**Hand-over after the visit to a grooming-supplies wholesaler**

The wholesaler's customers clip and dry small and medium dogs in rented salon rooms. They want a height-adjustable grooming table with foot control, an overhead tether arm and a place for tools. Backs suffer on fixed tables. The groomer sets the height before the dog goes on, so the table need not raise a dog.

- Volume: 2,000 a year.
- Dogs up to 40 kg, standing anywhere on the mat. The table must not sink, yield or tip.
- Standing surface 780 mm or less from the floor at its lowest, with at least 250 mm of travel. It stays level within 1 degree.
- No mains supply. Foot force 50 N at most; any hand force on the empty top 120 N at most.
- Groomers work at the ends too: 60 mm of toe room between the feet and each end of the top, at every height.
- Each table has a bay of 1,000 x 600 mm, including everything that moves or sticks out at table height.
- Tether point at least 550 mm above the mat, lower for small dogs, taking a 150 N downward pull. It must accept ordinary loops with a snap hook.
- About 1 kg of clippers and combs within reach, moving with the dog, and somewhere to hang leads.
- Floors fall to a drain: up to 5 mm under one foot.
- Wet hair, shampoo and disinfectant every day.
- One person carries it in: 25 kg at most.
- Works cost aim: 130 euros, packed.

We make metal furniture and salon equipment. In house we have sawing, laser cutting, punching, folding, tube and wire bending, turning, milling, welding, woodworking, upholstery, painting and polishing. Regular suppliers cover castings, mouldings, extrusions, rubber, springs, hydraulics, actuators, plating, webbing and fasteners.

---

## What the dog does to the table

A 40 kg dog weighs 392 N. I estimate the moving top at 15 kg, including 2 kg of tools, or 147 N. Three cases size the table: the dog at an end of the mat, the dog at a side, and a 150 N pull on the tether. The empty top matters too, because that is what the groomer moves.

## Lifting without mains

| Choice | Option | At the brief's limits | Result |
|---|---|---|---|
| Lift | Telescopic column with foot pump | Could raise a dog, which nobody asks for; needs a pump and guides that stop the top turning | Too dear for the cost aim |
| | Scissors | Straight rise, but sliding ends sit in hair and water | Rejected |
| | Parallelogram | Plain pivots, level top; moves 37 mm sideways | Chosen; the bay has room |
| Spring position | Middle of the links | 2:1, so 138 mm of stroke and about 300 mm closed | Longer spring to buy |
| | 76 mm from the column | About 3.6:1, 76 mm of stroke | Chosen |
| Lock | Springy | 1 mm at the rod is 3.6 mm at the mat | Bounces |
| | Rigid, oil-locked | Holds both ways | Chosen |

The links are 275 mm between centres and swing 30 degrees either side of level. The rise is 2 x 275 x sin 30 = 275 mm. The mat starts at 704 mm.

## Balancing the top, not the dog

The gas spring gives 600 N extended and 840 N closed. At the top of the travel the leverage is 3.59, so 600 / 3.59 - 147 = 20 N of lift is left over. At the bottom it takes 840 / 3.66 - 147 = 83 N to push the top down by hand, and 20 N more with no tools on it.

Locked under the dog, the rod carries (392 + 147) x 3.66 = 1,970 N. Locked, the oil holds 5.5 x 600 = 3,300 N.

If someone presses the pedal with a dog on, the top sinks. So a folded hood covers the pedal's front and keeps off a stray foot. It leaves 82 mm over the tread for a shoe that is put in on purpose. The spring has a throttled valve to let 40 kg down slowly; the speed is to be tested, also by hand with the top empty.

An end stop inside the spring, rated 3,300 N like the lock, carries the top at its lowest. A buffer on the column would do that too, but its gap would close on a finger. Instead the head plate ends short of the column, and 29 mm stay open between them; 25 mm is the usual least gap for a finger.

## Carrying the thrust to the floor

The spring stands on a ledge, 3 mm from the mitre where a 60-degree brace meets it, so the brace props the ledge almost under it. The column is 50 x 50 x 2 mm tube. It bends most with the dog at the end away from the arm, 427 mm from the post: 392 N x 427 mm = 167 N m, and about 200 N m with the top's weight and the spring's lean, or 36 MPa.

The upper links also bend at the spring's pin: 539 N x 199 mm over two 15 x 30 x 1.5 mm tubes is 64 MPa with the dog central across the table. The pin itself carries 25 N m, or 150 MPa at 12 mm diameter, so it is C45.

Play at the pivots shows at the mat's ends. Each pin is clamped between a pair of links, which then turn as one frame in flanged bronze bushes. The bushes sit in 58 mm steel sleeves welded through column and post, because a 2 mm wall is no seat for a bush. Four pivots with 0.07 mm of play each, over a 150 mm spacing, allow 0.1 degree lengthwise.

## Toe room against tipping

The feet stand at ±219 mm lengthwise and ±214 mm across. The leg ends reach ±246 mm, which leaves 62 mm of toe room at the worst height. Wider feet would resist tipping better but take that room.

This is why the links swing no further than 30 degrees. Swinging from 22.5 below level to 45 above, the top would drift 81 mm and hold the feet to ±194 mm, and the dog's weight would have to act about 60 mm inside the mat's ends. With 30 degrees either way it drifts 37 mm.

At the arm's end the mat then reaches at most 92 mm beyond the feet. A dog at its very end tips with 392 N x 92 mm = 36 N m, and 1 kg on the tray adds 2 N m. The table's own 214 N act about 196 mm inside those feet and hold with 42 N m. At the other end it is 392 N x 100 mm = 39 N m against 214 N x 219 mm = 47 N m. The margins are small, so the table is to be tested with 40 kg at the mat's ends.

## Foot release

The pedal swings 28 degrees and pulls 11 mm of cable. A 3:1 lever on the rod turns that into about 3.5 mm at the valve pin. The cable hooks into a slotted lever at the top and is pinched by a set screw at the pedal, so it can be fitted and replaced with simple tools.

## Tether and tools

The boom's hinge lies 22 mm behind the post, so a pull on the loop presses the boom onto the post's top. Lifted, it folds back for packing. At 150 N the boom sees 150 x 248 mm = 37 N m, or 61 MPa; the post sees 56 MPa.

A knob presses the post into a corner of its socket. The pull, 258 mm ahead of the post, also jams it there: 2 x 0.15 x 150 x 258 / 54 = 215 N of friction against 150 N. Below a coefficient of 0.105, which shampoo may bring, the knob has to hold the rest.

A tray clamps on the post, and three hooks slide on a rail under the top. Both rise with the dog.

## Materials and processes

The cost aim decides the main split: painted mild steel for the frame, stainless mainly where parts slide or are handled and paint would scrape off.

| Pieces | Material | Process | What it asks of the shape |
|---|---|---|---|
| Base, legs, post, top frame | S235 box tube | Saw, drill, MIG weld, powder coat; mill one rim end for the arm's socket | Stock sections, plain mitres, vents |
| Links | S235 box tube | Saw, drill, ream, powder coat | Equal centres, holes clear of end plugs |
| Saddles, clevis, pedal, bracket, hood | S235 sheet, 2 and 3 mm | Laser, fold | Bend radius of one thickness |
| Head plate, gussets | S235 plate, 4 and 3 mm | Laser | Flat outlines |
| Pivot sleeves | S235 | Turn, ream after welding | Straight bore |
| Pivot pins | C45, zinc | Turn, tap, grind | Length sets end play |
| Leg bolt tubes, pedal sleeve, cable barrel, tray collar | S235, zinc | Saw; drill, tap or weld where needed | Stock tube and bar |
| Arm clamp's nut | S235 hexagon bar | Saw, mill a vee, weld, tap | Flanks fit the socket's corner |
| Arm, hooks, rail | Stainless 304 | Saw, drill, laser, bend wire, TIG weld, polish | Inside bends of at least one wire diameter |
| Rail holders | Stainless 303 | Turn, mill a flat | Simple cup |
| Spring spacers | Acetal | Turn | Plain sleeve |
| Pedal spring | Stainless 301 wire | Coil | Legs in reach of the bender |
| Board, mat | Plywood, nitrile rubber | Rout; die-cut and glue | Rounded corners |
| Tray | ABS | Injection mould, drill one side hole | 2.5 mm walls, 0.5 to 1 degree of draft, no undercut |

Bought: gas spring with release head, cable, bushes, feet, knobs, plugs, caps, edge trim, loop and fasteners. The trim laps 4 mm over the mat to keep water off the board's edge.

## Order of assembly

1. Weld and finish the base, legs, post, top frame and arm. Press in plugs and bushes; bolt on the legs.
2. Push the pivot pins through the bushes. Screw the spring to its clevis, put its pin through its head and slip a spacer on each end of the pin. Fit the far links, the post, then the near links. Tighten and cap the ten pivot screws.
3. Fit the pedal, hook in the cable and pinch it.
4. Screw the hook rail under its bearers, then the board on top, because the rail's screws go in from above. Bolt the top to the head plate.
5. Fit tray, arm and loop.

## Check against the brief

| Target | Verdict |
|---|---|
| 40 kg, no sinking | Met on the lock's rating: 1,970 of 3,300 N |
| 40 kg, no yielding | Not fully shown: column 36 and links 64 of S235's 235 MPa. To be worked out, then tested: the top's middle bearer at its 11 mm rivet-nut holes, and the dog at the side, which twists the links with 392 N x 216 mm = 85 N m |
| 40 kg anywhere, no tipping | Not shown yet: at the arm's end 38 N m tips and 42 N m holds, under a tenth to spare on a calculated weight; to be weighed, and tested with 40 kg at the mat's ends |
| Lowest 780 mm, travel 250 mm | Met: 704 mm (705.5 over the trim), 275 mm |
| Level within 1 degree | 0.1 degree lengthwise from play; sideways play and sag under a dog to be tested |
| No mains | Met |
| Hand force 120 N | To be tested: 83 N with tools on, 103 N without, and seal drag adds to it. The limit leaves 62 N of drag at the rod; the supplier has to state it |
| Foot force 50 N | To be tested. With 150 N at the valve pin, so 50 N in the cable, and 1,480 N mm from the return spring: (50 x 22 + 1,480) / 74 = 35 N at the tread's front edge, which is 74 mm ahead of the hinge at full press, before cable drag. A shoe that bears less than 52 mm ahead of the hinge needs over 50 N, so the return spring must be made softer |
| Toe room 60 mm | Met: 62 mm |
| Bay 1,000 x 600 mm | Met: 840 x 500 mm swept, with the tray |
| Tether 550 mm, 150 N | Height met: 612 mm, adjustable downward. The eye, 13 mm wide inside, takes a snap hook. Boom and post hold, at 61 and 56 MPa of stainless 304's 210; clamp, also when soapy, and welds to be tested |
| Tools | Tray and hooks provided; 1 kg on the tray to be tested |
| Floor 5 mm | Met: each foot screws out 8.5 mm with its nut still fully engaged |
| Wet use | Coatings, plugs and trim serve it, but the board's underside is bare plywood and needs sealing; to be tested |
| 25 kg | Met: 21.8 kg calculated |
| 130 euros | Not costed. Stock tube, painted steel and a bought spring serve it; shop times, packing and the tray's mould are to be priced at 2,000 a year |

Other weak spots: the top is 660 mm long, short for the longest dogs, though 40 mm more would still fit the bay; the wholesaler is to be asked which he needs. The arm's socket is only 57 mm deep, so the loop will feel springy. A dog that jumps at the mat's end can still tip the table. That stays open: the 3.2 kg left for ballast would add only 7 N m at the middle of the base, so the table needs wider feet, for which the wholesaler would have to give up toe room. The spring's supplier has still to confirm the end stop and the throttled valve.

design.py (build123d, millimetres) builds the pieces and their assembly, and ends with product, the parts list, where each made piece names the folder of its shop programs. Part 1 of 2:

FILE: design.py
"""Pet grooming table: a parallelogram lifted by a lockable gas spring, which a pedal and cable release."""
from math import atan2, cos, degrees, dist, radians, sin, tan

from build123d import *


# Box tubes: width, height, wall
LEG, SPINE, COLUMN, BRACE = (40, 40, 1.5), (50, 40, 2), (50, 50, 2), (40, 30, 2.5)
LINK, BEARER, SOCKET = (15, 30, 1.5), (30, 20, 1.5), (25, 25, 2)
ARM = (20, 20, 2)
BOOM = (19, 19, 2)  # a size under the post, to swing between the cheeks
PLATE, SHEET = 3, 2  # bent at a radius of one thickness
CLEAR = {4: 4.5, 6: 6.6, 8: 9}  # holes for screws
RIVET_NUT = {8: (11, 15, 16), 10: (13, 17, 20)}  # hole, flange, length
NUT_FLANGE, PLUG_CAP, PLUG_DEPTH = 1.5, 3, 10  # flange and depth
VENT_D, ONE_WALL = 4, 5  # ONE_WALL: depth of a hole that passes the near wall only
RIB_GRIP = 0.08  # plugs and caps grip by ribs about 0.5 oversize, which are drawn as a plain tight face

# Base
FLOOR_GAP, SPINE_L = 40, 310
SPINE_TOP = FLOOR_GAP + SPINE[1]
BASE_Z = FLOOR_GAP + SPINE[1] / 2
LEG_X = SPINE_L / 2 + PLATE + LEG[0] / 2
LEG_MID_L, LEG_END_L, SPLAY, FOOT_AT = 160, 165, 17, 140
SADDLE_W, SADDLE_LIP, LEG_BOLT_Y = 124, 22, 42
CRUSH_TUBE, CRUSH_HOLE, CRUSH_L = (12, 1.5), 12.5, LEG[0] - LEG[2]  # round each leg bolt
FOOT_D, FOOT_H, STEM_Z, STEM_L = 50, 27, 12, 55
COLUMN_X = SPINE_L / 2 - COLUMN[0] / 2
LEDGE_TOP, LEDGE_L, BRACE_ANGLE = 335, 57, 60
LEDGE_MID_L = LEDGE_L - BRACE[1] / 2 * tan(radians(BRACE_ANGLE / 2))
LEDGE_Z, LEDGE_X = LEDGE_TOP - BRACE[1] / 2, COLUMN_X - COLUMN[0] / 2 - LEDGE_MID_L
BRACE_L = (LEDGE_Z - SPINE_TOP) / sin(radians(BRACE_ANGLE))
CABLE_X, CABLE_HOLE = 93, 9.5  # for a standard snap bush in each wall
CLEVIS_W, CLEVIS_L, CLEVIS_H, CLEVIS_R, CLEVIS_HOLE = 19.5, 24, 28, 6, 8.2  # for the spring's standard 8.1 eye
SHOULDER_L, SHOULDER_TIP = 20, 31  # ISO 7379 screw: its nut seats on the shoulder and leaves the clevis free

# Linkage. Each pin is screwed tight between the outer walls of a pair of links, and turns with them in the bushes of a sleeve
PIVOT_Z, PIVOT_GAP = 610, 150
LINK_L, LINK_END, DROOP, LINK_VENT_AT = 275, 20, 30, 55
AXLE_D, AXLE_PLAY, AXLE_BREAK = 12, 0.05, 0.3
AXLE_SCREW, AXLE_SCREW_AF, AXLE_HOLE, AXLE_TAP, AXLE_CORE, AXLE_PILOT = 8, 13, 8.2, 16, 6.8, 20  # M8 in each end
SLEEVE_HOLE, SLEEVE_D, SLEEVE_L = 20, 19.9, 58
BUSH_D, BUSH_L, BUSH_FLANGE = 14, 12, 1  # ISO 3547 flanged bush in a reamed seat
END_PLAY, WASHER_T, CHAMFER = 0.2, 1.6, 0.5  # the play is set by the pin's length and leaves room for the paint
LINK_IN = SLEEVE_L / 2 + BUSH_FLANGE + END_PLAY
LINK_OUT = LINK_IN + LINK[0]
AXLE_L = 2 * (LINK_OUT - LINK[2])
CAP_D, CAP_H = 21, 16
POST_X = COLUMN_X - LINK_L * cos(radians(DROOP))
POST_PIVOT_Z = PIVOT_Z - LINK_L * sin(radians(DROOP))
POST_TAIL = 25
POST_BOTTOM = POST_PIVOT_Z - PIVOT_GAP - POST_TAIL

# Gas spring, release head and cable. A rigid lock closes to 1.4 strokes + 80, without its eye and head
SPRING_AT, CLEVIS_EYE = 76, 16
EYE_LOW = (60, 0, LEDGE_TOP + CLEVIS_EYE)
EYE_HIGH = (COLUMN_X - SPRING_AT * cos(radians(DROOP)), 0, PIVOT_Z - SPRING_AT * sin(radians(DROOP)))
SPRING_L = dist(EYE_LOW, EYE_HIGH)
CYLINDER_D, ROD_D, STROKE = 28, 10, 76
SPRING_FORCE, LIFT_STROKE = 600, STROKE  # the spring's own end stops limit the lift
CYLINDER_L, PISTON_AT, PISTON_H = SPRING_L - 33, 80, 12
HEAD_W, HEAD_R, HEAD_H, ROD_END = 20, 11, 25, 17  # rod thread M10 x 1
LEVER_PIVOT, LEVER_TIP, LEVER_T, LEVER_H, STOP_T = (-11, -9.5), (22, 0), 6, 5, 2.5
SPACER_D, SPACER_BORE, SPACER_L = 18, 12.2, LINK_IN - HEAD_W / 2 - END_PLAY
PIN_D, PIN_L, BARREL_D, BARREL_HOLE = 4, 25, 8, 2
PINCH_D, PINCH_L, PINCH_DOG, PINCH_TAP, PINCH_CORE, PINCH_KEY_HOLE = 4, 10, 2, 11, 3.3, 5  # M4 set screw on the core
ADJUSTER_L, ADJUSTER_TIPS, SHEATH_D, CORE_D = 38, (5, 12), 5, 1.5  # standard brake cable with M6 adjusters

CABLE_BOW = [((83, 95, 203), (-0.1, 0.75, -0.65)), ((70, 150, 125), (-0.25, 0, -1))]

# Pedal; y from the middle of the spine, z from its top
PEDAL_X, PEDAL_Y, PEDAL_Z, PEDAL_HOLE = 42, -5, 14, 6.2
TREAD_W, TREAD_FRONT, TREAD_BACK, TREAD_H = 48, -70, 24, 9.5
BRACKET_W, BRACKET_H, BRACKET_BACK, BRACKET_FRONT, BRACKET_NOSE, BRACKET_FLAT = 30, 48, 21, -20, 26, 14
PRESS, PULL_Y, PULL_Z = 28, 1, 36  # the pedal's swing in degrees and the place of the cable's barrel
EAR_BACK, EAR_HEEL, EAR_TOE, EAR_REACH, EAR_TIP, EAR_WAIST = 14, 8, 20, 42, 3, 16
PEDAL_TUBE, PEDAL_TUBE_L, EAR_HOLE, EAR_PIN_HOLE, EAR_PLAY = (10, 1.8), 25.6, 10.3, 8.3, 0.5
EAR_OUT = BRACKET_W / 2 - SHEET - EAR_PLAY
COIL_WIRE, COIL_R, COIL_PITCH, COIL_TURNS = 2.5, 7, 2.8, 6
COIL_UP, COIL_DOWN, COIL_PRELOAD = 45, 45, 40  # the legs' slopes and their preload in degrees
COIL_ANGLE = 360 * COIL_TURNS + 180 - COIL_UP - COIL_DOWN
HOOD_W, HOOD_H, HOOD_L, HOOD_LAP, HOOD_R = 120, 170, 60, 36, 10  # HOOD_LAP: how far its sides reach down the spine

# Top; x from its middle
TOP_X, TOP_Z, TOP_L, TOP_W = 22, 700, 660, 500
RIM_Z = TOP_Z - BEARER[1] / 2
BEARER_Z = RIM_Z - BEARER[1]
UNDERSIDE, BOARD_Z = BEARER_Z - BEARER[1] / 2, TOP_Z - BEARER[1]
BEARER_X, BEARER_L = (-148, 45, 276), TOP_W - 2 * PLUG_CAP
STUB_Y, STUB_L = 113, TOP_L / 2 - PLUG_CAP + BEARER_X[0] - BEARER[0] / 2
HEAD_BOLT_Y, HEAD_PLATE_W, HEAD_PLATE_T, HEAD_PLATE_R, BOARD_SCREW_Y = 55, 140, 4, 8, 90
HEAD_PLATE_X = (BEARER_X[0] - BEARER[0] / 2, BEARER_X[1] + BEARER[0] / 2)  # ends short of the column, to spare fingers
POST_TOP = UNDERSIDE - NUT_FLANGE - HEAD_PLATE_T
COLUMN_TOP = PIVOT_Z + 23  # its plug just clears the pivot sleeve
GUSSET_L, GUSSET_H, GUSSET_FLAT, GUSSET_TIP, GUSSET_BACK = 170, 49, 30, 5, 5
BOARD_T, MAT_T, PANEL_GAP = 22, 2, 2
BAND_T, BAND_LIP, BAND_R = 1.5, 4, 3  # the lip laps over the mat and keeps liquid from the board
BOARD_L, BOARD_W, BOARD_R = *(s - 2 * (BEARER[0] + PANEL_GAP + BAND_T) for s in (TOP_L, TOP_W)), 16
PILOT_D, PILOT_DEPTH, DRIVER_HOLE = 3, 18, 10
PILOTS = [(BEARER_X[n], s * BOARD_SCREW_Y) for n in (0, 2) for s in (-1, 1)]

# Arm, loop and tray
SOCKET_X, SOCKET_L, KNOB_DROP, KNOB_D = TOP_X - TOP_L / 2 + BEARER[0] / 2, 57, 34, 32
BOSS_AF, BOSS_H, BOSS_VEE = 14, 7, 5.5  # the knob's nut straddles the socket's corner
RIM_HOLE, RIM_HOLE_R, KNOB_STUD = 25.4, 4, 40  # the socket passes through the rim and is welded to both walls
ARM_Y = (SOCKET[0] - 2 * SOCKET[2] - ARM[0]) / 2  # the knob presses the post into the socket's far corner
ARM_X = SOCKET_X + ARM_Y
ARM_TOP = 1329
ARM_L = ARM_TOP - TOP_Z + SOCKET_L - PLUG_CAP  # at its highest setting the post's plug is flush with the socket's end
HINGE_BACK, BOOM_TAIL, BOOM_L, HINGE_D, HINGE_HOLE = 22, 9, 350, 6, 6.2
HINGE_L, HINGE_TAP = ARM[1] + 2 * PLATE, 14  # the hinge's sleeve nut
CHEEK_BACK, CHEEK_HEEL, CHEEK_LAP, CHEEK_R = 11, 14, 26, 3
BOOM_Z = ARM_TOP + BOOM[1] / 2
EYE_AT, EYE_R, EYE_WIRE, EYE_HOLE, EYE_LEG, EYE_IN = 280, 8.5, 4, 4.2, 9, 3
LOOP_L, WEBBING, SNAP_TURN = 490, 15, 30
SNAP_BAR, LEAD_L, LOOP_LINK, SLIDER_AT = 36.5, 54, 24, 131  # down from the eye
NOOSE_AT = SNAP_BAR + LEAD_L + LOOP_LINK
TRAY_Z, TRAY_L, TRAY_W, TRAY_R, TRAY_H, TRAY_LOW = 900, 174, 184, 28, 48, 38
TRAY_WALL, TRAY_FILLET, DRAFT, TRAY_STEP_X, TRAY_RAMP = 2.5, 1.5, 1, -102, 9
TRAY_BACK, TRAY_HOLE = 15.6, (-127, 9)
TRAY_RIB, TRAY_POCKET, TRAY_BORE, TRAY_NOTCH = 1.5, 25.4, 22, 14
COLLAR_L, TRAY_SCREW_Z, TRAY_KNOB_D, TRAY_STUD = 45, 24, 24, 10  # the tray's clamp, on its back
TRAY_NUT_HOLE, TRAY_NUT_AF, TRAY_NUT_H = 8, 11, 5  # DIN 929 M6
COLLAR_Z = TRAY_H - TRAY_WALL - COLLAR_L

# Hook rail
RAIL_D, RAIL_WALL, RAIL_Y, RAIL_INSET, RAIL_PLAY = 19, 1, -212, 7, 1
HOLDER_D, HOLDER_L, HOLDER_FLAT, HOLDER_BORE, HOLDER_DEPTH, HOLDER_SCREW = 26, 15, 12, 19.5, 6, 4
HOLDER_TAP, HOLDER_PILOT = 10, 13  # depths of the M4 thread and its drill
RAIL_Z, KEY_HOLE = UNDERSIDE - HOLDER_FLAT, 8
RAIL_X = (TOP_X + BEARER_X[1] + RAIL_INSET, TOP_X + BEARER_X[2] - RAIL_INSET)  # the two screws
RAIL_L = RAIL_X[1] - RAIL_X[0] - 2 * (HOLDER_L - HOLDER_DEPTH - HOLDER_SCREW) - RAIL_PLAY
RING_D, RING_WALL, RING_L, HOOK_X = 25, 2.5, 14, (115, 185, 255)
HOOK_WIRE, HOOK_HOLE, HOOK_STEM, HOOK_BACK, HOOK_R, HOOK_TIP = 4.5, 4.6, 12, 14, 12, 10
CRANK_ANGLE, CRANK_R, CRANK_L = 30, 8, 9
HOOK_START = RING_D / 2 - RING_WALL + 0.5

UP = (Align.CENTER, Align.CENTER, Align.MIN)
SIDES = (-1, 1)


def sawn(section, length, start=(0, 0), end=(0, 0)):
    """Box tube along +x from the origin. Each end may lean across y (mitre) and across z (bevel)."""
    w, h, wall = section
    with BuildPart() as tube:
        with BuildSketch(Plane.YZ.offset(-w)):
            RectangleRounded(w, h, 2 * wall)
            RectangleRounded(w - 2 * wall, h - 2 * wall, wall, mode=Mode.SUBTRACT)
        extrude(amount=length + 2 * w)
        for x, (mitre, bevel), keep in ((0, start, Keep.TOP), (length, end, Keep.BOTTOM)):
            split(bisect_by=Plane((x, 0, 0), z_dir=(1, -tan(radians(mitre)), -tan(radians(bevel)))), keep=keep)
    return tube.part


def round_tube(d, wall, length):
    with BuildPart() as p:
        with BuildSketch(Plane.YZ):
            Circle(d / 2)
            Circle(d / 2 - wall, mode=Mode.SUBTRACT)
        extrude(amount=length)
    return p.part


def drill(d, depth, along, *points):
    """Holes in the part being built, from each point along a direction."""
    with Locations(*(Plane(p, z_dir=along) for p in points)):
        Cylinder(d / 2, depth, align=UP, mode=Mode.SUBTRACT)


def channel(width, height, t):
    """Section of a bent U that stands on the x axis."""
    with BuildSketch() as section:
        with Locations((0, height)):
            RectangleRounded(width, 2 * height, 2 * t)
            RectangleRounded(width - 2 * t, 2 * (height - t), t, mode=Mode.SUBTRACT)
        split(bisect_by=Plane.ZX.offset(height), keep=Keep.BOTTOM)
    return section.sketch


def turned(*profile):
    """A body of revolution about z from its (r, z) corners."""
    with BuildPart() as body:
        with BuildSketch(Plane.XZ):
            Polygon(*profile, align=None)
        revolve()
    return body.part


def wire(path, d):
    with BuildPart() as body:
        with BuildSketch(Plane(path @ 0, z_dir=path % 0)):
            Circle(d / 2)
        sweep(path=path, is_frenet=True, transition=Transition.TRANSFORMED)
    return body.part


# ---- Base
def make_spine():
    with BuildPart() as p:
        add(sawn(SPINE, SPINE_L))
        drill(VENT_D, ONE_WALL, (0, 0, 1), (SPINE_L / 2, 0, -SPINE[1] / 2))  # weld vent
    return p.part


def upright(length, first_pivot):
    with BuildPart() as p:
        add(sawn(COLUMN, length))
        drill(SLEEVE_HOLE, COLUMN[0], (0, 1, 0), *((first_pivot + i * PIVOT_GAP, -COLUMN[0] / 2, 0) for i in (0, 1)))
    return p.part


def make_column():
    return upright(COLUMN_TOP - SPINE_TOP, PIVOT_Z - PIVOT_GAP - SPINE_TOP)


def make_ledge():
    with BuildPart() as p:
        add(sawn(BRACE, LEDGE_MID_L, start=(0, -BRACE_ANGLE / 2)))
        drill(CABLE_HOLE, BRACE[1], (0, 0, -1), (CABLE_X - LEDGE_X, 0, BRACE[1] / 2))
    return p.part


def make_brace():
    return sawn(BRACE, BRACE_L, start=(0, BRACE_ANGLE - 90), end=(0, BRACE_ANGLE / 2))


def make_saddle():
    """Closes the spine's end; its lip lies on the leg, so the bolts carry no shear."""
    with BuildPart() as p:
        with BuildSketch(Plane.XZ):
            with Locations((SADDLE_LIP, 0)):
                RectangleRounded(2 * SADDLE_LIP, LEG[1] + 2 * PLATE, 2 * PLATE)
                RectangleRounded(2 * (SADDLE_LIP - PLATE), LEG[1], PLATE, mode=Mode.SUBTRACT)
            split(bisect_by=Plane.YZ.offset(SADDLE_LIP), keep=Keep.BOTTOM)
            split(bisect_by=Plane.ZX)
            Rectangle(PLATE, LEG[1] / 2, align=(Align.MIN, Align.MAX))
        extrude(amount=SADDLE_W / 2, both=True)
        fillet(p.edges().filter_by(Axis.Z).group_by(Axis.X)[-1], PLATE)
        drill(CLEAR[8], PLATE, (1, 0, 0), *((0, s * LEG_BOLT_Y, 0) for s in SIDES))
    return p.part


def make_leg_middle():
    with BuildPart() as p:
        add(sawn(LEG, LEG_MID_L, start=(SPLAY / 2, 0), end=(-SPLAY / 2, 0)))
        for d, way in ((CLEAR[8], -1), (CRUSH_HOLE, 1)):
            drill(d, LEG[0], (0, way, 0), *((LEG_MID_L / 2 + s * LEG_BOLT_Y, 0, 0) for s in SIDES))
    return p.part


def make_crush_tube():
    return round_tube(*CRUSH_TUBE, CRUSH_L)


def leg_end(hand):
    with BuildPart() as p:
        add(sawn(LEG, LEG_END_L, start=(hand * SPLAY / 2, 0)))
        drill(RIVET_NUT[10][0], ONE_WALL, (0, 0, 1), (FOOT_AT, 0, -LEG[1] / 2))
    return p.part


def make_leg_end_left():
    return leg_end(1)


def make_leg_end_right():
    return leg_end(-1)


def make_clevis():
    with BuildPart() as p:
        extrude(Plane.YZ * channel(CLEVIS_W, CLEVIS_H, SHEET), amount=CLEVIS_L / 2, both=True)
        fillet(p.edges().filter_by(Axis.Y).group_by(Axis.Z)[-1], CLEVIS_R)
        drill(CLEVIS_HOLE, CLEVIS_W, (0, 1, 0), (0, -CLEVIS_W / 2, CLEVIS_EYE))
    return p.part


# ---- Linkage
def spacer_tube(d, bore, length):
    return turned((bore / 2, 0), (d / 2, 0), (d / 2, length - CHAMFER), (d / 2 - CHAMFER, length), (bore / 2, length))


def make_pivot_sleeve():
    return spacer_tube(SLEEVE_D, BUSH_D, SLEEVE_L)


def make_pivot_pin():
    with BuildPart() as p:
        Cylinder((AXLE_D - AXLE_PLAY) / 2, AXLE_L)
        chamfer(p.edges().filter_by(GeomType.CIRCLE), AXLE_BREAK)
        for s in SIDES:
            drill(AXLE_SCREW, AXLE_TAP, (0, 0, -s), (0, 0, s * AXLE_L / 2))
            drill(AXLE_CORE, AXLE_PILOT, (0, 0, -s), (0, 0, s * AXLE_L / 2))
    return p.part


def link_bar(*pins):
    """The inner wall, at +y, is reamed for each pin; the outer wall passes only its screw."""
    with BuildPart() as p:
        add(sawn(LINK, LINK_L + 2 * LINK_END))
        for d, way in ((AXLE_D, 1), (AXLE_HOLE, -1)):
            drill(d, LINK[0], (0, way, 0), *((LINK_END + x, 0, 0) for x in pins))
    return p.part


def make_lower_link():
    return link_bar(0, LINK_L)


def make_upper_link():
    with BuildPart() as p:
        add(link_bar(0, SPRING_AT, LINK_L))
        drill(VENT_D, ONE_WALL, (0, -1, 0), (LINK_END + LINK_VENT_AT, LINK[0] / 2, 0))
    return p.part


def make_spring_spacer():
    return spacer_tube(SPACER_D, SPACER_BORE, SPACER_L)


def make_post():
    return upright(POST_TOP - POST_BOTTOM, POST_TAIL)


def make_gusset():
    with BuildPart() as p:
        with BuildSketch():
            Polygon((0, 0), (0, -GUSSET_H), (GUSSET_FLAT, -GUSSET_H), (GUSSET_L, -GUSSET_TIP), (GUSSET_L, 0), align=None)
        extrude(amount=PLATE)
    return p.part


def make_head_plate():
    start, end = HEAD_PLATE_X
    with BuildPart() as p:
        with BuildSketch():
            with Locations(((start + end) / 2, 0)):
                RectangleRounded(end - start, HEAD_PLATE_W, HEAD_PLATE_R)
            with Locations(*((x, s * HEAD_BOLT_Y) for x in BEARER_X[:2] for s in SIDES)):
                Circle(CLEAR[8] / 2, mode=Mode.SUBTRACT)
        extrude(amount=HEAD_PLATE_T)
    return p.part


# ---- Pedal
def make_pedal_bracket():
    """Two lugs for the hinge bolt. The back holds the cable's sheath and stops the pedal's return."""
    with BuildPart() as p:
        extrude(Location((0, BRACKET_BACK), 180) * channel(BRACKET_W, BRACKET_BACK - BRACKET_FRONT, SHEET), amount=BRACKET_H)
        with BuildSketch(Plane.YZ) as lug:
            Polygon((BRACKET_FRONT, 0), (BRACKET_BACK, 0), (BRACKET_BACK, BRACKET_H), (BRACKET_BACK - BRACKET_FLAT, BRACKET_H),
                    (BRACKET_FRONT, BRACKET_NOSE), align=None)
            fillet(lug.vertices().group_by(Axis.X)[0].sort_by(Axis.Y)[-1], BRACKET_FLAT)
        extrude(amount=BRACKET_W, both=True, mode=Mode.INTERSECT)
        drill(PEDAL_HOLE, BRACKET_W, (1, 0, 0), (-BRACKET_W / 2, PEDAL_Y, PEDAL_Z))
        drill(CLEAR[6], SHEET, (0, -1, 0), (0, BRACKET_BACK, PULL_Z))
        drill(PINCH_KEY_HOLE, SHEET, (1, 0, 0), (-BRACKET_W / 2, PULL_Y, PULL_Z))
    return p.part


def make_pedal_hood():
    """Open at the front, so that a shoe has to be put in under it. Its sides are welded to the spine's side."""
    with BuildPart() as p:
        extrude(Plane.XZ * channel(HOOD_W, HOOD_H, SHEET), amount=HOOD_L)
        fillet(p.edges().filter_by(Axis.X).group_by(Axis.Z)[-1].group_by(Axis.Y)[0], HOOD_R)
    return p.part

def make_pedal_tread():
    with BuildPart() as p:
        extrude(Plane.XZ * channel(TREAD_W, TREAD_H, SHEET), amount=TREAD_BACK - TREAD_FRONT)
        fillet(p.edges().filter_by(Axis.X).group_by(Axis.Z)[-1], SHEET)
    return p.part


def make_pedal_ear():
    """About the hinge bolt. It ribs the tread, holds the cable's barrel, and lands flat on the spine with its sole."""
    top, a = BRACKET_H - PEDAL_Z, radians(PRESS)
    toe, heel = ((y * sin(a) - PEDAL_Z) / cos(a) for y in (EAR_TOE, EAR_HEEL))
    with BuildPart() as p:
        with BuildSketch():
            Polygon((EAR_BACK, top), (-EAR_REACH, top), (-EAR_REACH, top - EAR_TIP), (-EAR_TOE, EAR_WAIST), (-EAR_TOE, toe),
                    (-EAR_HEEL, heel), (EAR_BACK, heel), align=None)
            Circle(EAR_HOLE / 2, mode=Mode.SUBTRACT)
            with Locations((PULL_Y - PEDAL_Y, PULL_Z - PEDAL_Z)):
                Circle(EAR_PIN_HOLE / 2, mode=Mode.SUBTRACT)
        extrude(amount=SHEET)
    return p.part

def make_cable_barrel():
    """The core runs through it, and a screw in its end pinches the core against the far side of the hole"""
    with BuildPart() as p:
        Cylinder(BARREL_D / 2, 2 * EAR_OUT, rotation=(0, 90, 0))
        drill(BARREL_HOLE, BARREL_D, (0, 1, 0), (0, -BARREL_D / 2, 0))
        drill(PINCH_D, PINCH_TAP, (1, 0, 0), (-EAR_OUT, 0, 0))
        drill(PINCH_CORE, EAR_OUT, (1, 0, 0), (-EAR_OUT, 0, 0))
    return p.part


def make_pedal_sleeve():
    """Clamped between the bracket's lugs; the ears and the spring turn on it."""
    return round_tube(*PEDAL_TUBE, PEDAL_TUBE_L)


def coil_legs():
    """Lengths of the torsion spring's legs: up to the tread, and down to the spine."""
    return [(reach - (COIL_R + COIL_WIRE / 2) * cos(radians(a))) / sin(radians(a))
            for reach, a in ((BRACKET_H - PEDAL_Z, COIL_UP), (PEDAL_Z, COIL_DOWN))]


def coil_path():
    with BuildLine() as path:
        coil = Helix(COIL_PITCH, COIL_PITCH * COIL_ANGLE / 360, COIL_R)
        upper, lower = coil_legs()
        Line(coil @ 0 - Vector(0, upper), coil @ 0)
        Line(coil @ 1, coil @ 1 + Vector(0, lower).rotate(Axis.Z, COIL_ANGLE))
    return Wire(path.edges())


def make_pedal_spring():
    return wire(coil_path(), COIL_WIRE)


# ---- Top
def rim(length):
    """Its inner side is +y."""
    return sawn(BEARER, length - BEARER[0], start=(45, 0), end=(-45, 0))


def make_rim_side():
    return rim(TOP_L)


def make_rim_end():
    return rim(TOP_W)


def make_rim_arm_end():
    with BuildPart() as p:
        add(rim(TOP_W))
        with BuildSketch():
            with Locations(((TOP_W - BEARER[0]) / 2, 0)):
                RectangleRounded(RIM_HOLE, RIM_HOLE, RIM_HOLE_R)
        extrude(amount=BEARER[1], both=True, mode=Mode.SUBTRACT)
    return p.part


def bearer_holes(n):
    """Diameter, depth, direction and start of each hole in cross bearer n."""
    def hole(d, wall, x, y=0):
        return d, ONE_WALL, (0, 0, -wall), (BEARER_L / 2 + x, y, wall * BEARER[1] / 2)

    head = [hole(RIVET_NUT[8][0], -1, s * HEAD_BOLT_Y) for s in SIDES]
    board = [hole(d, wall, s * BOARD_SCREW_Y) for s in SIDES for d, wall in ((DRIVER_HOLE, -1), (CLEAR[4], 1))]
    rail = [hole(d, wall, RAIL_Y, RAIL_INSET if n == 2 else -RAIL_INSET) for d, wall in ((KEY_HOLE, 1), (CLEAR[4], -1))]
    return (head + board, head + rail, board + rail)[n]


def bearer(n):
    with BuildPart() as p:
        add(sawn(BEARER, BEARER_L))
        for hole in bearer_holes(n):
            drill(*hole)
    return p.part


def make_post_bearer():
    return bearer(0)


def make_middle_bearer():
    return bearer(1)


def make_end_bearer():
    return bearer(2)


def make_stub_bearer():
    return sawn(BEARER, STUB_L)


def corner(section):
    """From a square tube's axis to its rounded corner."""
    return (section[0] / 2 - 2 * section[2]) * 2 ** 0.5 + 2 * section[2]


def make_arm_socket():
    with BuildPart() as p:
        add(sawn(SOCKET, SOCKET_L))
        drill(CLEAR[8], SOCKET[0], (0, -1, -1), (KNOB_DROP, 0, 0))
    return p.part


def make_weld_nut():
    """About the root of its vee, whose flanks lie on two faces of the socket."""
    with BuildPart() as p:
        with Locations((0, 0, -BOSS_VEE)):
            add(hexagon(BOSS_AF, BOSS_VEE + BOSS_H, 8))
        with BuildSketch(Plane.YZ):
            Polygon((0, 0), (-BOSS_VEE, -BOSS_VEE), (BOSS_VEE, -BOSS_VEE), align=None)
        extrude(amount=BOSS_AF, both=True, mode=Mode.SUBTRACT)
    return p.part


def make_board():
    with BuildPart() as p:
        with BuildSketch():
            RectangleRounded(BOARD_L, BOARD_W, BOARD_R)
        extrude(amount=BOARD_T)
        drill(PILOT_D, PILOT_DEPTH, (0, 0, 1), *((x, y, 0) for x, y in PILOTS))
    return p.part


def make_mat():
    with BuildPart() as p:
        with BuildSketch():
            RectangleRounded(BOARD_L, BOARD_W, BOARD_R)
        extrude(amount=MAT_T)
    return p.part


# ---- Arm
def make_arm_post():
    return sawn(ARM, ARM_L)


def make_cheek():
    """About the hinge pin, which lies behind the post, so that the loop's pull seats the boom."""
    back, front, top = -CHEEK_BACK, HINGE_BACK + ARM[0] / 2, BOOM[1] / 2
    low = -top - CHEEK_LAP
    with BuildPart() as p:
        with BuildSketch() as cheek:
            Polygon((back, top), (back, -CHEEK_HEEL), (front - ARM[0], low), (front, low), (front, top), align=None)
            fillet(cheek.vertices(), CHEEK_R)
            Circle(HINGE_HOLE / 2, mode=Mode.SUBTRACT)
        extrude(amount=PLATE)
    return p.part


def make_boom():
    with BuildPart() as p:
        add(sawn(BOOM, BOOM_L))
        drill(HINGE_HOLE, BOOM[0], (0, 1, 0), (BOOM_TAIL, -BOOM[0] / 2, 0))
        drill(EYE_HOLE, ONE_WALL, (0, 0, 1), *((BOOM_TAIL + EYE_AT + s * EYE_R, 0, -BOOM[1] / 2) for s in SIDES))
    return p.part


def make_eye():
    with BuildLine(Plane.XZ) as path:
        Line((-EYE_R, EYE_LEG), (-EYE_R, 0))
        CenterArc((0, 0), EYE_R, 180, 180)
        Line((EYE_R, 0), (EYE_R, EYE_LEG))
    return wire(path.wire(), EYE_WIRE)


def tray_shell(inset=0):
    """The tray's drafted outline as a solid, set in by a wall."""
    with BuildPart() as p:
        with BuildSketch(Plane.XY.offset(inset)):
            with Locations((TRAY_BACK - TRAY_L / 2, 0)):
                RectangleRounded(TRAY_L - 2 * inset, TRAY_W - 2 * inset, TRAY_R - inset)
        extrude(amount=TRAY_H - inset, taper=-DRAFT)
        fillet(p.edges().group_by(Axis.Z)[0], TRAY_FILLET)
    return p.part


def tray_rim_cut(reach):
    """The room over the tray's stepped rim."""
    with BuildPart() as p:
        with BuildSketch(Plane.XZ):
            Polygon((-reach, TRAY_LOW), (TRAY_STEP_X, TRAY_LOW), (TRAY_STEP_X + TRAY_RAMP, TRAY_H), (reach, TRAY_H),
                    (reach, reach), (-reach, reach), align=None)
        extrude(amount=reach, both=True)
    return p.part


def tray_pocket(wall=0):
    """The room under the tray for the collar; with a wall, the hood that stands over it."""
    with BuildPart() as p:
        with BuildSketch(Plane.XY.offset(TRAY_H - TRAY_WALL + wall)):
            with Locations((wall, 0)):
                RectangleRounded(TRAY_POCKET + 4 * wall, TRAY_POCKET + 2 * wall, TRAY_FILLET)
        extrude(amount=TRAY_WALL - TRAY_H - wall, taper=-DRAFT / 2)
    return p.part


def tray_notch():
    """An arch in the back wall for the collar's nut, open downward so that the mould forms it."""
    r, flare = TRAY_NOTCH / 2, TRAY_SCREW_Z * tan(radians(DRAFT))
    with BuildPart() as p:
        with BuildSketch(Plane.YZ):
            with BuildLine():
                Polyline((-r, TRAY_SCREW_Z), (-r - flare, 0), (r + flare, 0), (r, TRAY_SCREW_Z))
                RadiusArc((-r, TRAY_SCREW_Z), (r, TRAY_SCREW_Z), r)
            make_face()
        extrude(amount=TRAY_POCKET, dir=(1, 0, 0))
    return p.part


def tray_moulding():
    """About the collar, on which its hood sits. A rib ties the hood to both sides."""
    with BuildPart() as p:
        add(tray_shell())
        add(tray_shell(TRAY_WALL), mode=Mode.SUBTRACT)
        add(tray_pocket(TRAY_WALL))
        with BuildSketch(Plane.XY.offset(TRAY_H)):
            with Locations((TRAY_RIB - TRAY_POCKET / 2, 0)):
                Rectangle(TRAY_RIB, 2 * TRAY_W)
        extrude(amount=-TRAY_H, taper=-DRAFT / 2)
        add(tray_shell(), mode=Mode.INTERSECT)
        add(tray_pocket(), mode=Mode.SUBTRACT)
        add(tray_notch(), mode=Mode.SUBTRACT)
        with BuildSketch():
            RectangleRounded(TRAY_BORE, TRAY_BORE, TRAY_FILLET)
        extrude(amount=TRAY_H, mode=Mode.SUBTRACT)
        add(tray_rim_cut(2 * TRAY_L), mode=Mode.SUBTRACT)
    return p.part


def make_tray():
    with BuildPart() as p:
        add(tray_moulding())
        drill(VENT_D, ONE_WALL, (0, 1, 0), (TRAY_HOLE[0], -TRAY_W / 2 - 1, TRAY_HOLE[1]))
    return p.part


def make_tray_collar():
    """Takes the clamp screw's whole force, so that the tray carries none of it"""
    with BuildPart() as p:
        add(sawn(SOCKET, COLLAR_L))
        drill(TRAY_NUT_HOLE, ONE_WALL, (0, 0, 1), (TRAY_SCREW_Z - COLLAR_Z, 0, -SOCKET[1] / 2))
    return p.part


# ---- Hook rail
def make_rail():
    return round_tube(RAIL_D, RAIL_WALL, RAIL_L)


def make_rail_holder():
    """A cup along z for the rail's end; its flat, toward +x, is screwed under a bearer."""
    r, floor = HOLDER_D / 2, HOLDER_L - HOLDER_DEPTH
    with BuildPart() as p:
        add(turned((0, 0), (r, 0), (r, HOLDER_L - CHAMFER), (r - CHAMFER, HOLDER_L),
                   (HOLDER_BORE / 2, HOLDER_L), (HOLDER_BORE / 2, floor), (0, floor)))
        split(bisect_by=Plane.YZ.offset(HOLDER_FLAT), keep=Keep.BOTTOM)
        drill(4, HOLDER_TAP, (-1, 0, 0), (HOLDER_FLAT, 0, HOLDER_SCREW))
        drill(3.3, HOLDER_PILOT, (-1, 0, 0), (HOLDER_FLAT, 0, HOLDER_SCREW))
    return p.part


def make_hook_ring():
    with BuildPart() as p:
        add(round_tube(RING_D, RING_WALL, RING_L))
        drill(HOOK_HOLE, RING_D, (0, 0, -1), (RING_L / 2, 0, 0))
    return p.part


def make_hook():
    with BuildLine(Plane.YZ) as path:
        run = Line((0, 0), (0, -HOOK_STEM))
        for r, angle, length in ((CRANK_R, CRANK_ANGLE, CRANK_L), (CRANK_R, -CRANK_ANGLE, HOOK_BACK), (HOOK_R, -180, HOOK_TIP)):
            bow = JernArc(run @ 1, run % 1, r, angle)
            run = Line(bow @ 1, bow @ 1 + (bow % 1) * length)
    with BuildPart() as p:
        add(wire(path.wire(), HOOK_WIRE))
        chamfer(p.faces().filter_by(GeomType.PLANE).edges(), CHAMFER)
    return p.part


# ---- Bought parts
def hexagon(af, height, bore=0):
    with BuildPart() as p:
        with BuildSketch():
            RegularPolygon(af / 2, 6, major_radius=False)
            if bore:
                Circle(bore / 2, mode=Mode.SUBTRACT)
        extrude(amount=height)
    return p.part


def make_nut(d, af, height, collar=0):
    """ISO 4032 or 4035; with a collar, ISO 7040."""
    with BuildPart() as p:
        add(hexagon(af, height, d))
        if collar:
            add(turned((d / 2, height), (af * 0.47, height), (af * 0.4, height + collar), (d / 2, height + collar)))
    return p.part


def make_washer(bore, d, t):
    return turned((bore / 2, 0), (d / 2, 0), (d / 2, t), (bore / 2, t))


def make_cap_screw(d, length, head, key):
    """ISO 4762."""
    with BuildPart() as p:
        add(turned((0, -length), (d / 2, -length), (d / 2, 0), (head / 2, 0), (head / 2, 0.9 * d), (head / 2 - 0.1 * d, d), (0, d)))
        with Locations((0, 0, 0.45 * d)):
            add(hexagon(key, d), mode=Mode.SUBTRACT)
    return p.part


def make_board_screw():
    return turned((0, -19), (2.1, -15), (2.1, 0), (4, 0), (4, 2), (2.5, 3.1), (0, 3.1))


def make_hex_screw(d, length, af, head):
    """ISO 4017."""
    with BuildPart() as p:
        add(hexagon(af, head))
        add(turned((0, -length), (d / 2, -length), (d / 2, 0), (0, 0)))
    return p.part


def make_set_screw():
    """ISO 4028, with a dog point."""
    with BuildPart() as p:
        add(turned((0, -PINCH_L), (1.25, -PINCH_L), (1.25, PINCH_DOG - PINCH_L), (PINCH_D / 2, PINCH_DOG - PINCH_L),
                   (PINCH_D / 2, 0), (0, 0)))
        with Locations((0, 0, -3)):
            add(hexagon(2, 3), mode=Mode.SUBTRACT)
    return p.part


def make_shoulder_screw():
    """ISO 7379."""
    with BuildPart() as p:
        add(turned((0, -SHOULDER_TIP), (3, -SHOULDER_TIP), (3, -SHOULDER_L), (4, -SHOULDER_L), (4, 0), (6.5, 0), (6.5, 4.8), (5.8, 5.5), (0, 5.5)))
        with Locations((0, 0, 2.2)):
            add(hexagon(4, 4), mode=Mode.SUBTRACT)
    return p.part


def make_button_screw(d, length, head, high, key):
    """ISO 7380."""
    r = head / 2
    with BuildPart() as p:
        add(turned((0, -length), (d / 2, -length), (d / 2, 0), (r, 0), (r, 0.15 * high), (0.8 * r, 0.65 * high), (0.45 * r, high), (0, high)))
        with Locations((0, 0, 0.35 * high)):
            add(hexagon(key, high), mode=Mode.SUBTRACT)
    return p.part


def make_sleeve_nut():
    """The boom turns on its plain barrel, and the screw seats on the barrel's end."""
    with BuildPart() as p:
        add(make_button_screw(HINGE_D, HINGE_L, 10.5, 3.3, 4))
        drill(4, HINGE_TAP, (0, 0, 1), (0, 0, -HINGE_L))
    return p.part


def make_edge_band():
    """Extruded trim from the coil, wrapped warm round the panel and glued shut."""
    with BuildPart() as p:
        with BuildSketch():
            RectangleRounded(BOARD_L + 2 * BAND_T, BOARD_W + 2 * BAND_T, BOARD_R + BAND_T)
            RectangleRounded(BOARD_L - 2 * BAND_LIP, BOARD_W - 2 * BAND_LIP, BOARD_R - BAND_LIP, mode=Mode.SUBTRACT)
        extrude(amount=BOARD_T + MAT_T + BAND_T)
        fillet(p.faces().sort_by(Axis.Z)[-1].outer_wire().edges(), BAND_R)
        fillet(p.faces().sort_by(Axis.Z)[-1].inner_wires()[0].edges(), BAND_R / 3)
        with BuildSketch():
            RectangleRounded(BOARD_L, BOARD_W, BOARD_R)
        extrude(amount=BOARD_T + MAT_T, mode=Mode.SUBTRACT)
    return p.part


def make_snap_bush():
    r, wall = CABLE_HOLE / 2 - 0.05, BRACE[2] + 0.1
    return turned((3.2, -1.6), (6, -1.6), (6, 0), (r, 0), (r, wall), (r + 0.4, wall), (r - 0.3, 8.7), (3.6, 8.7))


def make_rivet_nut(size):
    """The bulge that setting raises behind the wall is left off"""
    hole, flange, length = RIVET_NUT[size]
    return turned((size / 2, -NUT_FLANGE), (flange / 2, -NUT_FLANGE), (flange / 2, 0), (hole / 2, 0),
                  (hole / 2, length - NUT_FLANGE), (size / 2, length - NUT_FLANGE))


def make_bush():
    bore, r, end = AXLE_D / 2 + 0.01, BUSH_D / 2 + 0.02, BUSH_FLANGE - BUSH_L
    return turned((bore, BUSH_FLANGE), (10, BUSH_FLANGE), (10, 0), (r, 0), (r, end), (bore, end))


def make_bolt_cap():
    with BuildPart() as p:
        with Locations((0, 0, CAP_H - CAP_D / 2)):
            Sphere(CAP_D / 2, arc_size1=0, align=UP)
        Cylinder(CAP_D / 2, CAP_H - CAP_D / 2, align=UP)
        add(hexagon(AXLE_SCREW_AF - RIB_GRIP, 8), mode=Mode.SUBTRACT)
        drill(16.5, WASHER_T, (0, 0, 1), (0, 0, 0))
        drill(AXLE_SCREW + 1, 13, (0, 0, 1), (0, 0, 0))
    return p.part


def make_plug(section):
    """For a tube that ends at the origin and runs on along +x."""
    w, h, wall = section
    with BuildPart() as p:
        with BuildSketch(Plane.YZ):
            RectangleRounded(w, h, 2 * wall)
        extrude(amount=-PLUG_CAP)
        chamfer(p.edges().group_by(Axis.X)[0], 0.8)
        with BuildSketch(Plane.YZ):
            RectangleRounded(w - 2 * wall + RIB_GRIP, h - 2 * wall + RIB_GRIP, wall + RIB_GRIP / 2)
            Rectangle(w - 2 * wall - 4, h - 2 * wall - 4, mode=Mode.SUBTRACT)
        extrude(amount=PLUG_DEPTH)
    return p.part


def make_foot_pad():
    r = FOOT_D / 2
    with BuildPart() as p:
        add(turned((0, 0), (r, 0), (r, 12), (11, 23), (11, FOOT_H), (5, FOOT_H), (5, STEM_Z), (0, STEM_Z)))
        fillet(p.edges().filter_by(GeomType.CIRCLE).group_by(SortBy.RADIUS)[-1], 3)
    return p.part


def make_stud(d, length):
    return turned((0, 0), (d / 2, 0), (d / 2, length), (0, length))


def make_knob(d, stud, reach):
    """Seven lobes; the stud's tip is at the origin, and its other end shows in the face."""
    with BuildPart() as p:
        with BuildSketch(Plane.XY.offset(reach + d / 6)) as star:
            Circle(d / 2)
            with PolarLocations(0.58 * d, 7):
                Circle(0.15 * d, mode=Mode.SUBTRACT)
            fillet(star.vertices(), d / 12)
        extrude(amount=d / 3)
        chamfer(p.edges().group_by(Axis.Z)[-1], d / 32)
        with Locations((0, 0, reach)):
            Cylinder(d / 4, d / 6, align=UP)
        drill(stud, d / 2, (0, 0, 1), (0, 0, reach))
    return p.part


def make_spring_cylinder():
    """About its lower eye. Valve, oil, floating piston and gas are the unit's own"""
    r, top, guide, full = CYLINDER_D / 2, CYLINDER_L, ROD_D / 2 + 0.05, PISTON_AT + PISTON_H + STROKE
    with BuildPart() as p:
        add(turned((0, 13), (9, 13), (9, 22), (r - 2, 22), (r, 24), (r, top - 40), (r - 1, top - 38), (r, top - 36), (r, top - 10),
                   (r - 3, top - 9), (r - 3, top), (guide, top), (guide, full), (r - 2, full), (r - 2, PISTON_AT), (0, PISTON_AT)))
        with BuildSketch(Plane.XZ):
            Circle(9)
            Rectangle(18, 13, align=(Align.CENTER, Align.MIN))
            Circle(8.1 / 2, mode=Mode.SUBTRACT)  # standard eye 8.1
        extrude(amount=CLEVIS_W / 2 - SHEET - 0.3, both=True)
    return p.part


def make_spring_rod():
    """About the upper eye."""
    r, piston, low = ROD_D / 2, CYLINDER_D / 2 - 2.05, PISTON_AT - SPRING_L
    return turned((0, low), (piston, low), (piston, low + PISTON_H), (r, low + PISTON_H), (r, -ROD_END),
                  (PIN_D / 2 + 0.05, -ROD_END), (PIN_D / 2 + 0.05, -ROD_END - PIN_L), (0, -ROD_END - PIN_L))

def make_release_head():
    x, z = LEVER_PIVOT
    with BuildPart() as p:
        with BuildSketch(Plane.XZ):
            Circle(HEAD_R)
            Polygon((x - 4, -HEAD_H), (HEAD_R, -HEAD_H), (HEAD_R, 0), (-HEAD_R, 0), (x - 4, -5), align=None)
            Circle(AXLE_D / 2 + 0.02, mode=Mode.SUBTRACT)
        extrude(amount=HEAD_W / 2, both=True)
        with BuildSketch(Plane.XY.offset(-HEAD_H)):
            SlotCenterPoint((LEVER_TIP[0] / 2, 0), (LEVER_TIP[0], 0), 11)
        extrude(amount=STOP_T)
        with Locations((0, 0, -ROD_END)):
            Box(3 * HEAD_R, LEVER_T + 0.2, ROD_END, align=UP, mode=Mode.SUBTRACT)
        with Locations((x, 0, z)):
            Cylinder(1.5, HEAD_W, rotation=(90, 0, 0))
        drill(ROD_D, HEAD_H - ROD_END, (0, 0, 1), (0, 0, -HEAD_H))
        drill(CLEAR[6], STOP_T, (0, 0, 1), (LEVER_TIP[0], 0, -HEAD_H))
    return p.part

def make_release_lever():
    """Its knee bears on the pin. The core enters the nipple's seat by a slot in one cheek, and then swings down between the cheeks."""
    knee, slot = (0, LEVER_PIVOT[1]), CORE_D + 0.5
    with BuildPart() as p:
        with BuildSketch(Plane.XZ):
            for a, b in ((LEVER_PIVOT, knee), (knee, LEVER_TIP)):
                SlotArc(Edge.make_line(a, b), LEVER_H)
            with Locations(LEVER_TIP):
                Circle(5)
                Circle(2.55, mode=Mode.SUBTRACT)
            with Locations(LEVER_PIVOT):
                Circle(1.55, mode=Mode.SUBTRACT)
        extrude(amount=LEVER_T / 2, both=True)
        with Locations((LEVER_TIP[0], 0, LEVER_TIP[1])):
            Box(10, LEVER_T, slot, align=(Align.MIN, Align.MIN, Align.CENTER), mode=Mode.SUBTRACT)
        with Locations((LEVER_TIP[0] - slot, 0, LEVER_TIP[1] + slot / 2)):
            Box(10, slot, 10, align=(Align.MIN, Align.CENTER, Align.MAX), mode=Mode.SUBTRACT)
    return p.part


def make_nipple():
    """Cast on the core's upper end; the core keeps it in the lever."""
    with BuildPart() as p:
        Cylinder(2.5, LEVER_T, rotation=(90, 0, 0))
        Hole(CORE_D / 2)
    return p.part


def make_adjuster():
    """M6 cable adjuster, with a cup for the 5 mm sheath."""
    return turned((1, 0), (3, 0), (3, 24), (3.6, 25), (3.6, ADJUSTER_L), (2.6, ADJUSTER_L), (2.6, 28), (1, 28))


def make_snap_hook():
    """Hangs from the origin; its swivel ends in a bar for the webbing."""
    with BuildPart() as p:
        with Locations(Rot(0, 0, SNAP_TURN)):
            with Locations((0, 0, -5)):
                Torus(6.5, 1.5, rotation=(0, 90, 0))
            with Locations((0, 5.5, -5.5)):
                Cone(1.4, 1.2, 18, rotation=(-100, 0, 0), align=UP)
            with Locations((0, -6.5, -4.7)):
                Box(4, 6, 6, mode=Mode.SUBTRACT)
        add(turned((0, -30), (2, -30), (2, -24), (3.5, -22), (3, -18), (4.5, -11), (0, -11)))
        with Locations((0, 0, 3.5 - SNAP_BAR)):
            add(strap_ring(7))
    return p.part


def make_snap_gate():
    with BuildPart() as p:
        with Locations(Rot(0, 0, SNAP_TURN) * Pos(0, -6, -4.7)):
            Box(2, 0.6, 6)
    return p.part


def strap_ring(height):
    with BuildPart() as p:
        with BuildSketch(Plane.YZ):
            RectangleRounded(WEBBING + 6, height + 2.5, 3)
            Rectangle(WEBBING + 1, height - 2.5, mode=Mode.SUBTRACT)
        extrude(amount=1.25, both=True)
    return p.part


def make_lead_strap():
    with BuildPart() as p:
        with BuildSketch(Plane.XZ):
            with Locations((0, -LEAD_L / 2)):
                RectangleRounded(5.5, LEAD_L + 5.5, 1.5)
            with Locations((0, 0), (0, -LEAD_L)):
                Rectangle(2.5, 2.5, mode=Mode.SUBTRACT)
        extrude(amount=WEBBING / 2, both=True)
    return p.part


def make_noose():
    length = LOOP_L - NOOSE_AT
    with BuildPart() as p:
        with BuildSketch(Plane.XZ):
            RectangleRounded(5.5, 5.5, 1.5)
            Polygon((-1.3, 0), (-1.3, -40), (-2.6, -length), (2.6, -length), (1.3, -40), (1.3, 0), align=None)
            Polygon((0, -45), (-1.3, 1.5 - length), (1.3, 1.5 - length), align=None, mode=Mode.SUBTRACT)
            Rectangle(2.5, 2.5, mode=Mode.SUBTRACT)
        extrude(amount=WEBBING / 2, both=True)
    return p.part


def make_loop_slider():
    with BuildPart() as p:
        Box(7, WEBBING + 5, 24)
        fillet(p.edges().filter_by(Axis.Y), 3)
        Box(2.6, WEBBING, 24, mode=Mode.SUBTRACT)
    return p.part


def facing(point, way):
    """A place whose z axis points the given way."""
    return Location(Plane(point, z_dir=way))


if __name__ == "__main__":
    STAND, HANG, FLIP = Rot(0, -90, 0), Rot(0, 90, 0), Rot(0, 0, 180)  # a tube's x axis up, down and reversed
    legs = [Location((0, 0, BASE_Z), 90 - 90 * s) for s in SIDES]  # +x outward
    leg_ends = [leg * Location((LEG_X, s * LEG_MID_L / 2), s * (90 - SPLAY)) for s in SIDES for leg in legs]
    feet = [end * Pos(FOOT_AT, 0, -LEG[1] / 2) for end in leg_ends]
    leg_bolts = [leg * facing((LEG_X + LEG[0] / 2, s * LEG_BOLT_Y, 0), (1, 0, 0)) for leg in legs for s in SIDES]
    pivots = [(COLUMN_X, PIVOT_Z), (COLUMN_X, PIVOT_Z - PIVOT_GAP), (POST_X, POST_PIVOT_Z), (POST_X, POST_PIVOT_Z - PIVOT_GAP), EYE_HIGH[::2]]
    axles = [Pos(x, 0, z) * Rot(90, 0, 0) * turn for x, z in pivots for turn in (Rot(0, 0, 0), Rot(180, 0, 0))]  # near, far; z outward
    links = [Pos(COLUMN_X, s * (LINK_IN + LINK[0] / 2), z) * Rot(0, 180 - DROOP, 0) * Rot(90 + 90 * s, 0, 0) * Pos(-LINK_END, 0, 0)
             for _, z in pivots[:2] for s in SIDES]
    lean = Rot(0, degrees(atan2(EYE_HIGH[0] - EYE_LOW[0], EYE_HIGH[2] - EYE_LOW[2])), 0)
    head = Pos(EYE_HIGH) * lean
    pedal = Pos(PEDAL_X, 0, SPINE_TOP)
    pedal_axis, barrel = pedal * Pos(0, PEDAL_Y, PEDAL_Z), pedal * Pos(0, PULL_Y, PULL_Z)
    coil = pedal_axis * Rot(-COIL_UP, 0, 0) * STAND * Pos(0, 0, -COIL_PITCH * COIL_ANGLE / 720)
    stops = [head * facing((LEVER_TIP[0], 0, STOP_T - HEAD_H), (0, 0, -1)), pedal * facing((0, BRACKET_BACK - SHEET, PULL_Z), (0, 1, 0))]
    adjusters = [stop * Pos(0, 0, -tip) for stop, tip in zip(stops, ADJUSTER_TIPS)]
    clevis_bolt = Pos(EYE_LOW) * facing((0, -CLEVIS_W / 2, 0), (0, -1, 0))
    clevis_nut = clevis_bolt * Pos(0, 0, -SHOULDER_L) * Rot(180, 0, 0)
    top = Pos(TOP_X, 0, 0)
    rims = [top * Location((0, 0, RIM_Z), 90 * i) * Pos((BEARER[0] - l) / 2, (BEARER[0] - w) / 2)
            for i, (l, w) in enumerate(2 * [(TOP_L, TOP_W), (TOP_W, TOP_L)])]
    bearers = [top * Location((x, -BEARER_L / 2, BEARER_Z), 90) for x in BEARER_X]
    stubs = [top * Pos(PLUG_CAP - TOP_L / 2, s * STUB_Y, BEARER_Z) for s in SIDES]
    head_bolts = [top * Pos(x, s * HEAD_BOLT_Y, UNDERSIDE) for x in BEARER_X[:2] for s in SIDES]
    panel = top * Pos(0, 0, BOARD_Z)
    clamp = Location(Plane((ARM_X, ARM_Y, TOP_Z - KNOB_DROP), x_dir=(0, 0, 1), z_dir=(-1, -1, 0)))
    knob = clamp * Pos(0, 0, corner(ARM))
    arm = Pos(ARM_X, ARM_Y, ARM_TOP - ARM_L) * STAND
    hinge = Pos(ARM_X - HINGE_BACK, ARM_Y, BOOM_Z)
    eye = hinge * Pos(EYE_AT, 0, EYE_IN - BOOM[1] / 2 - EYE_LEG)
    loop = eye * Pos(0, 0, EYE_WIRE / 2 - EYE_R + 0.1)
    tray = Pos(ARM_X + ARM_Y, ARM_Y, TRAY_Z)
    tray_knob = Pos(ARM_X + ARM[0] / 2, ARM_Y, TRAY_Z + TRAY_SCREW_Z) * HANG
    holders = [Pos(x, RAIL_Y, RAIL_Z) * turn * STAND * Pos(0, 0, -HOLDER_SCREW) for x, turn in zip(RAIL_X, (FLIP, Rot(0, 0, 0)))]
    hooks = [Pos(x, RAIL_Y, RAIL_Z - (RING_D - 2 * RING_WALL - RAIL_D) / 2 + 0.05) for x in HOOK_X]

    saddle, leg_middle, sleeve, gusset, ear = make_saddle(), make_leg_middle(), make_pivot_sleeve(), make_gusset(), make_pedal_ear()
    left, right, upper, lower = make_leg_end_left(), make_leg_end_right(), make_upper_link(), make_lower_link()
    spacer, rim_side, stub, cheek = make_spring_spacer(), make_rim_side(), make_stub_bearer(), make_cheek()
    holder, ring, hook, bush, cap = make_rail_holder(), make_hook_ring(), make_hook(), make_bush(), make_bolt_cap()
    leg_plug, column_plug, link_plug, bearer_plug = (make_plug(s) for s in (LEG, COLUMN, LINK, BEARER))
    washer_8, nut_8, thin_nut = make_washer(8.4, 16, WASHER_T), make_nut(8, 13, 6.8, 2.4), make_nut(6, 10, 3)
    nut_6 = make_nut(6, 10, 5.2, 1.8)

    assembly = Compound(children=[
        Pos(-SPINE_L / 2, 0, BASE_Z) * make_spine(),  # Spine-1
        Pos(COLUMN_X, 0, SPINE_TOP) * STAND * make_column(),  # Column-1
        Pos(LEDGE_X, 0, LEDGE_Z) * make_ledge(),  # Ledge-1
        Pos(LEDGE_X, 0, LEDGE_Z) * Rot(0, -BRACE_ANGLE, 0) * Pos(-BRACE_L, 0, 0) * make_brace(),  # Brace-1
        *[leg * Pos(SPINE_L / 2, 0, 0) * saddle for leg in legs],  # Saddle
        Pos(EYE_LOW[0], 0, LEDGE_TOP) * make_clevis(),  # Clevis-1
        pedal * make_pedal_bracket(),  # Pedal bracket-1
        pedal * Pos(0, -SPINE[0] / 2, HOOD_H - HOOD_LAP) * Rot(0, 180, 0) * make_pedal_hood(),  # Pedal hood-1
        *[a * Pos(0, 0, -SLEEVE_L / 2) * sleeve for a in axles[:8:2]],  # Pivot sleeve
        *[leg * Location((LEG_X, LEG_MID_L / 2), -90) * leg_middle for leg in legs],  # Leg middle
        *[end * left for end in leg_ends[:2]],  # Leg end left
        *[end * right for end in leg_ends[2:]],  # Leg end right
        *[end * Pos(LEG_END_L, 0, 0) * FLIP * leg_plug for end in leg_ends],  # Leg plug
        *[f * make_rivet_nut(10) for f in feet],  # Foot rivet nut
        *[f * Pos(0, 0, -NUT_FLANGE - 8.4) * make_nut(10, 16, 8.4) for f in feet],  # Foot lock nut
        *[f * Pos(0, 0, -FLOOR_GAP) * make_foot_pad() for f in feet],  # Foot pad
        *[f * Pos(0, 0, STEM_Z - FLOOR_GAP) * make_stud(10, STEM_L) for f in feet],  # Foot stem
        *[b * HANG * make_crush_tube() for b in leg_bolts],  # Crush tube
        *[b * washer_8 for b in leg_bolts],  # Leg washer
        *[b * Pos(0, 0, WASHER_T) * make_cap_screw(8, 55, 13, 6) for b in leg_bolts],  # Leg bolt
        *[b * Pos(0, 0, -LEG[0] - PLATE) * Rot(180, 0, 0) * nut_8 for b in leg_bolts],  # Leg nut
        Pos(COLUMN_X, 0, COLUMN_TOP) * HANG * column_plug,  # Column plug-1
        Pos(POST_X, 0, POST_BOTTOM) * STAND * column_plug,  # Column plug-2
        *[link * upper for link in links[:2]],  # Upper link
        *[link * lower for link in links[2:]],  # Lower link
        *[link * end * link_plug for link in links for end in (Pos(0, 0, 0), Pos(LINK_L + 2 * LINK_END, 0, 0) * FLIP)],  # Link plug

        *[a * Pos(0, 0, SLEEVE_L / 2) * bush for a in axles[:8]],  # Bush
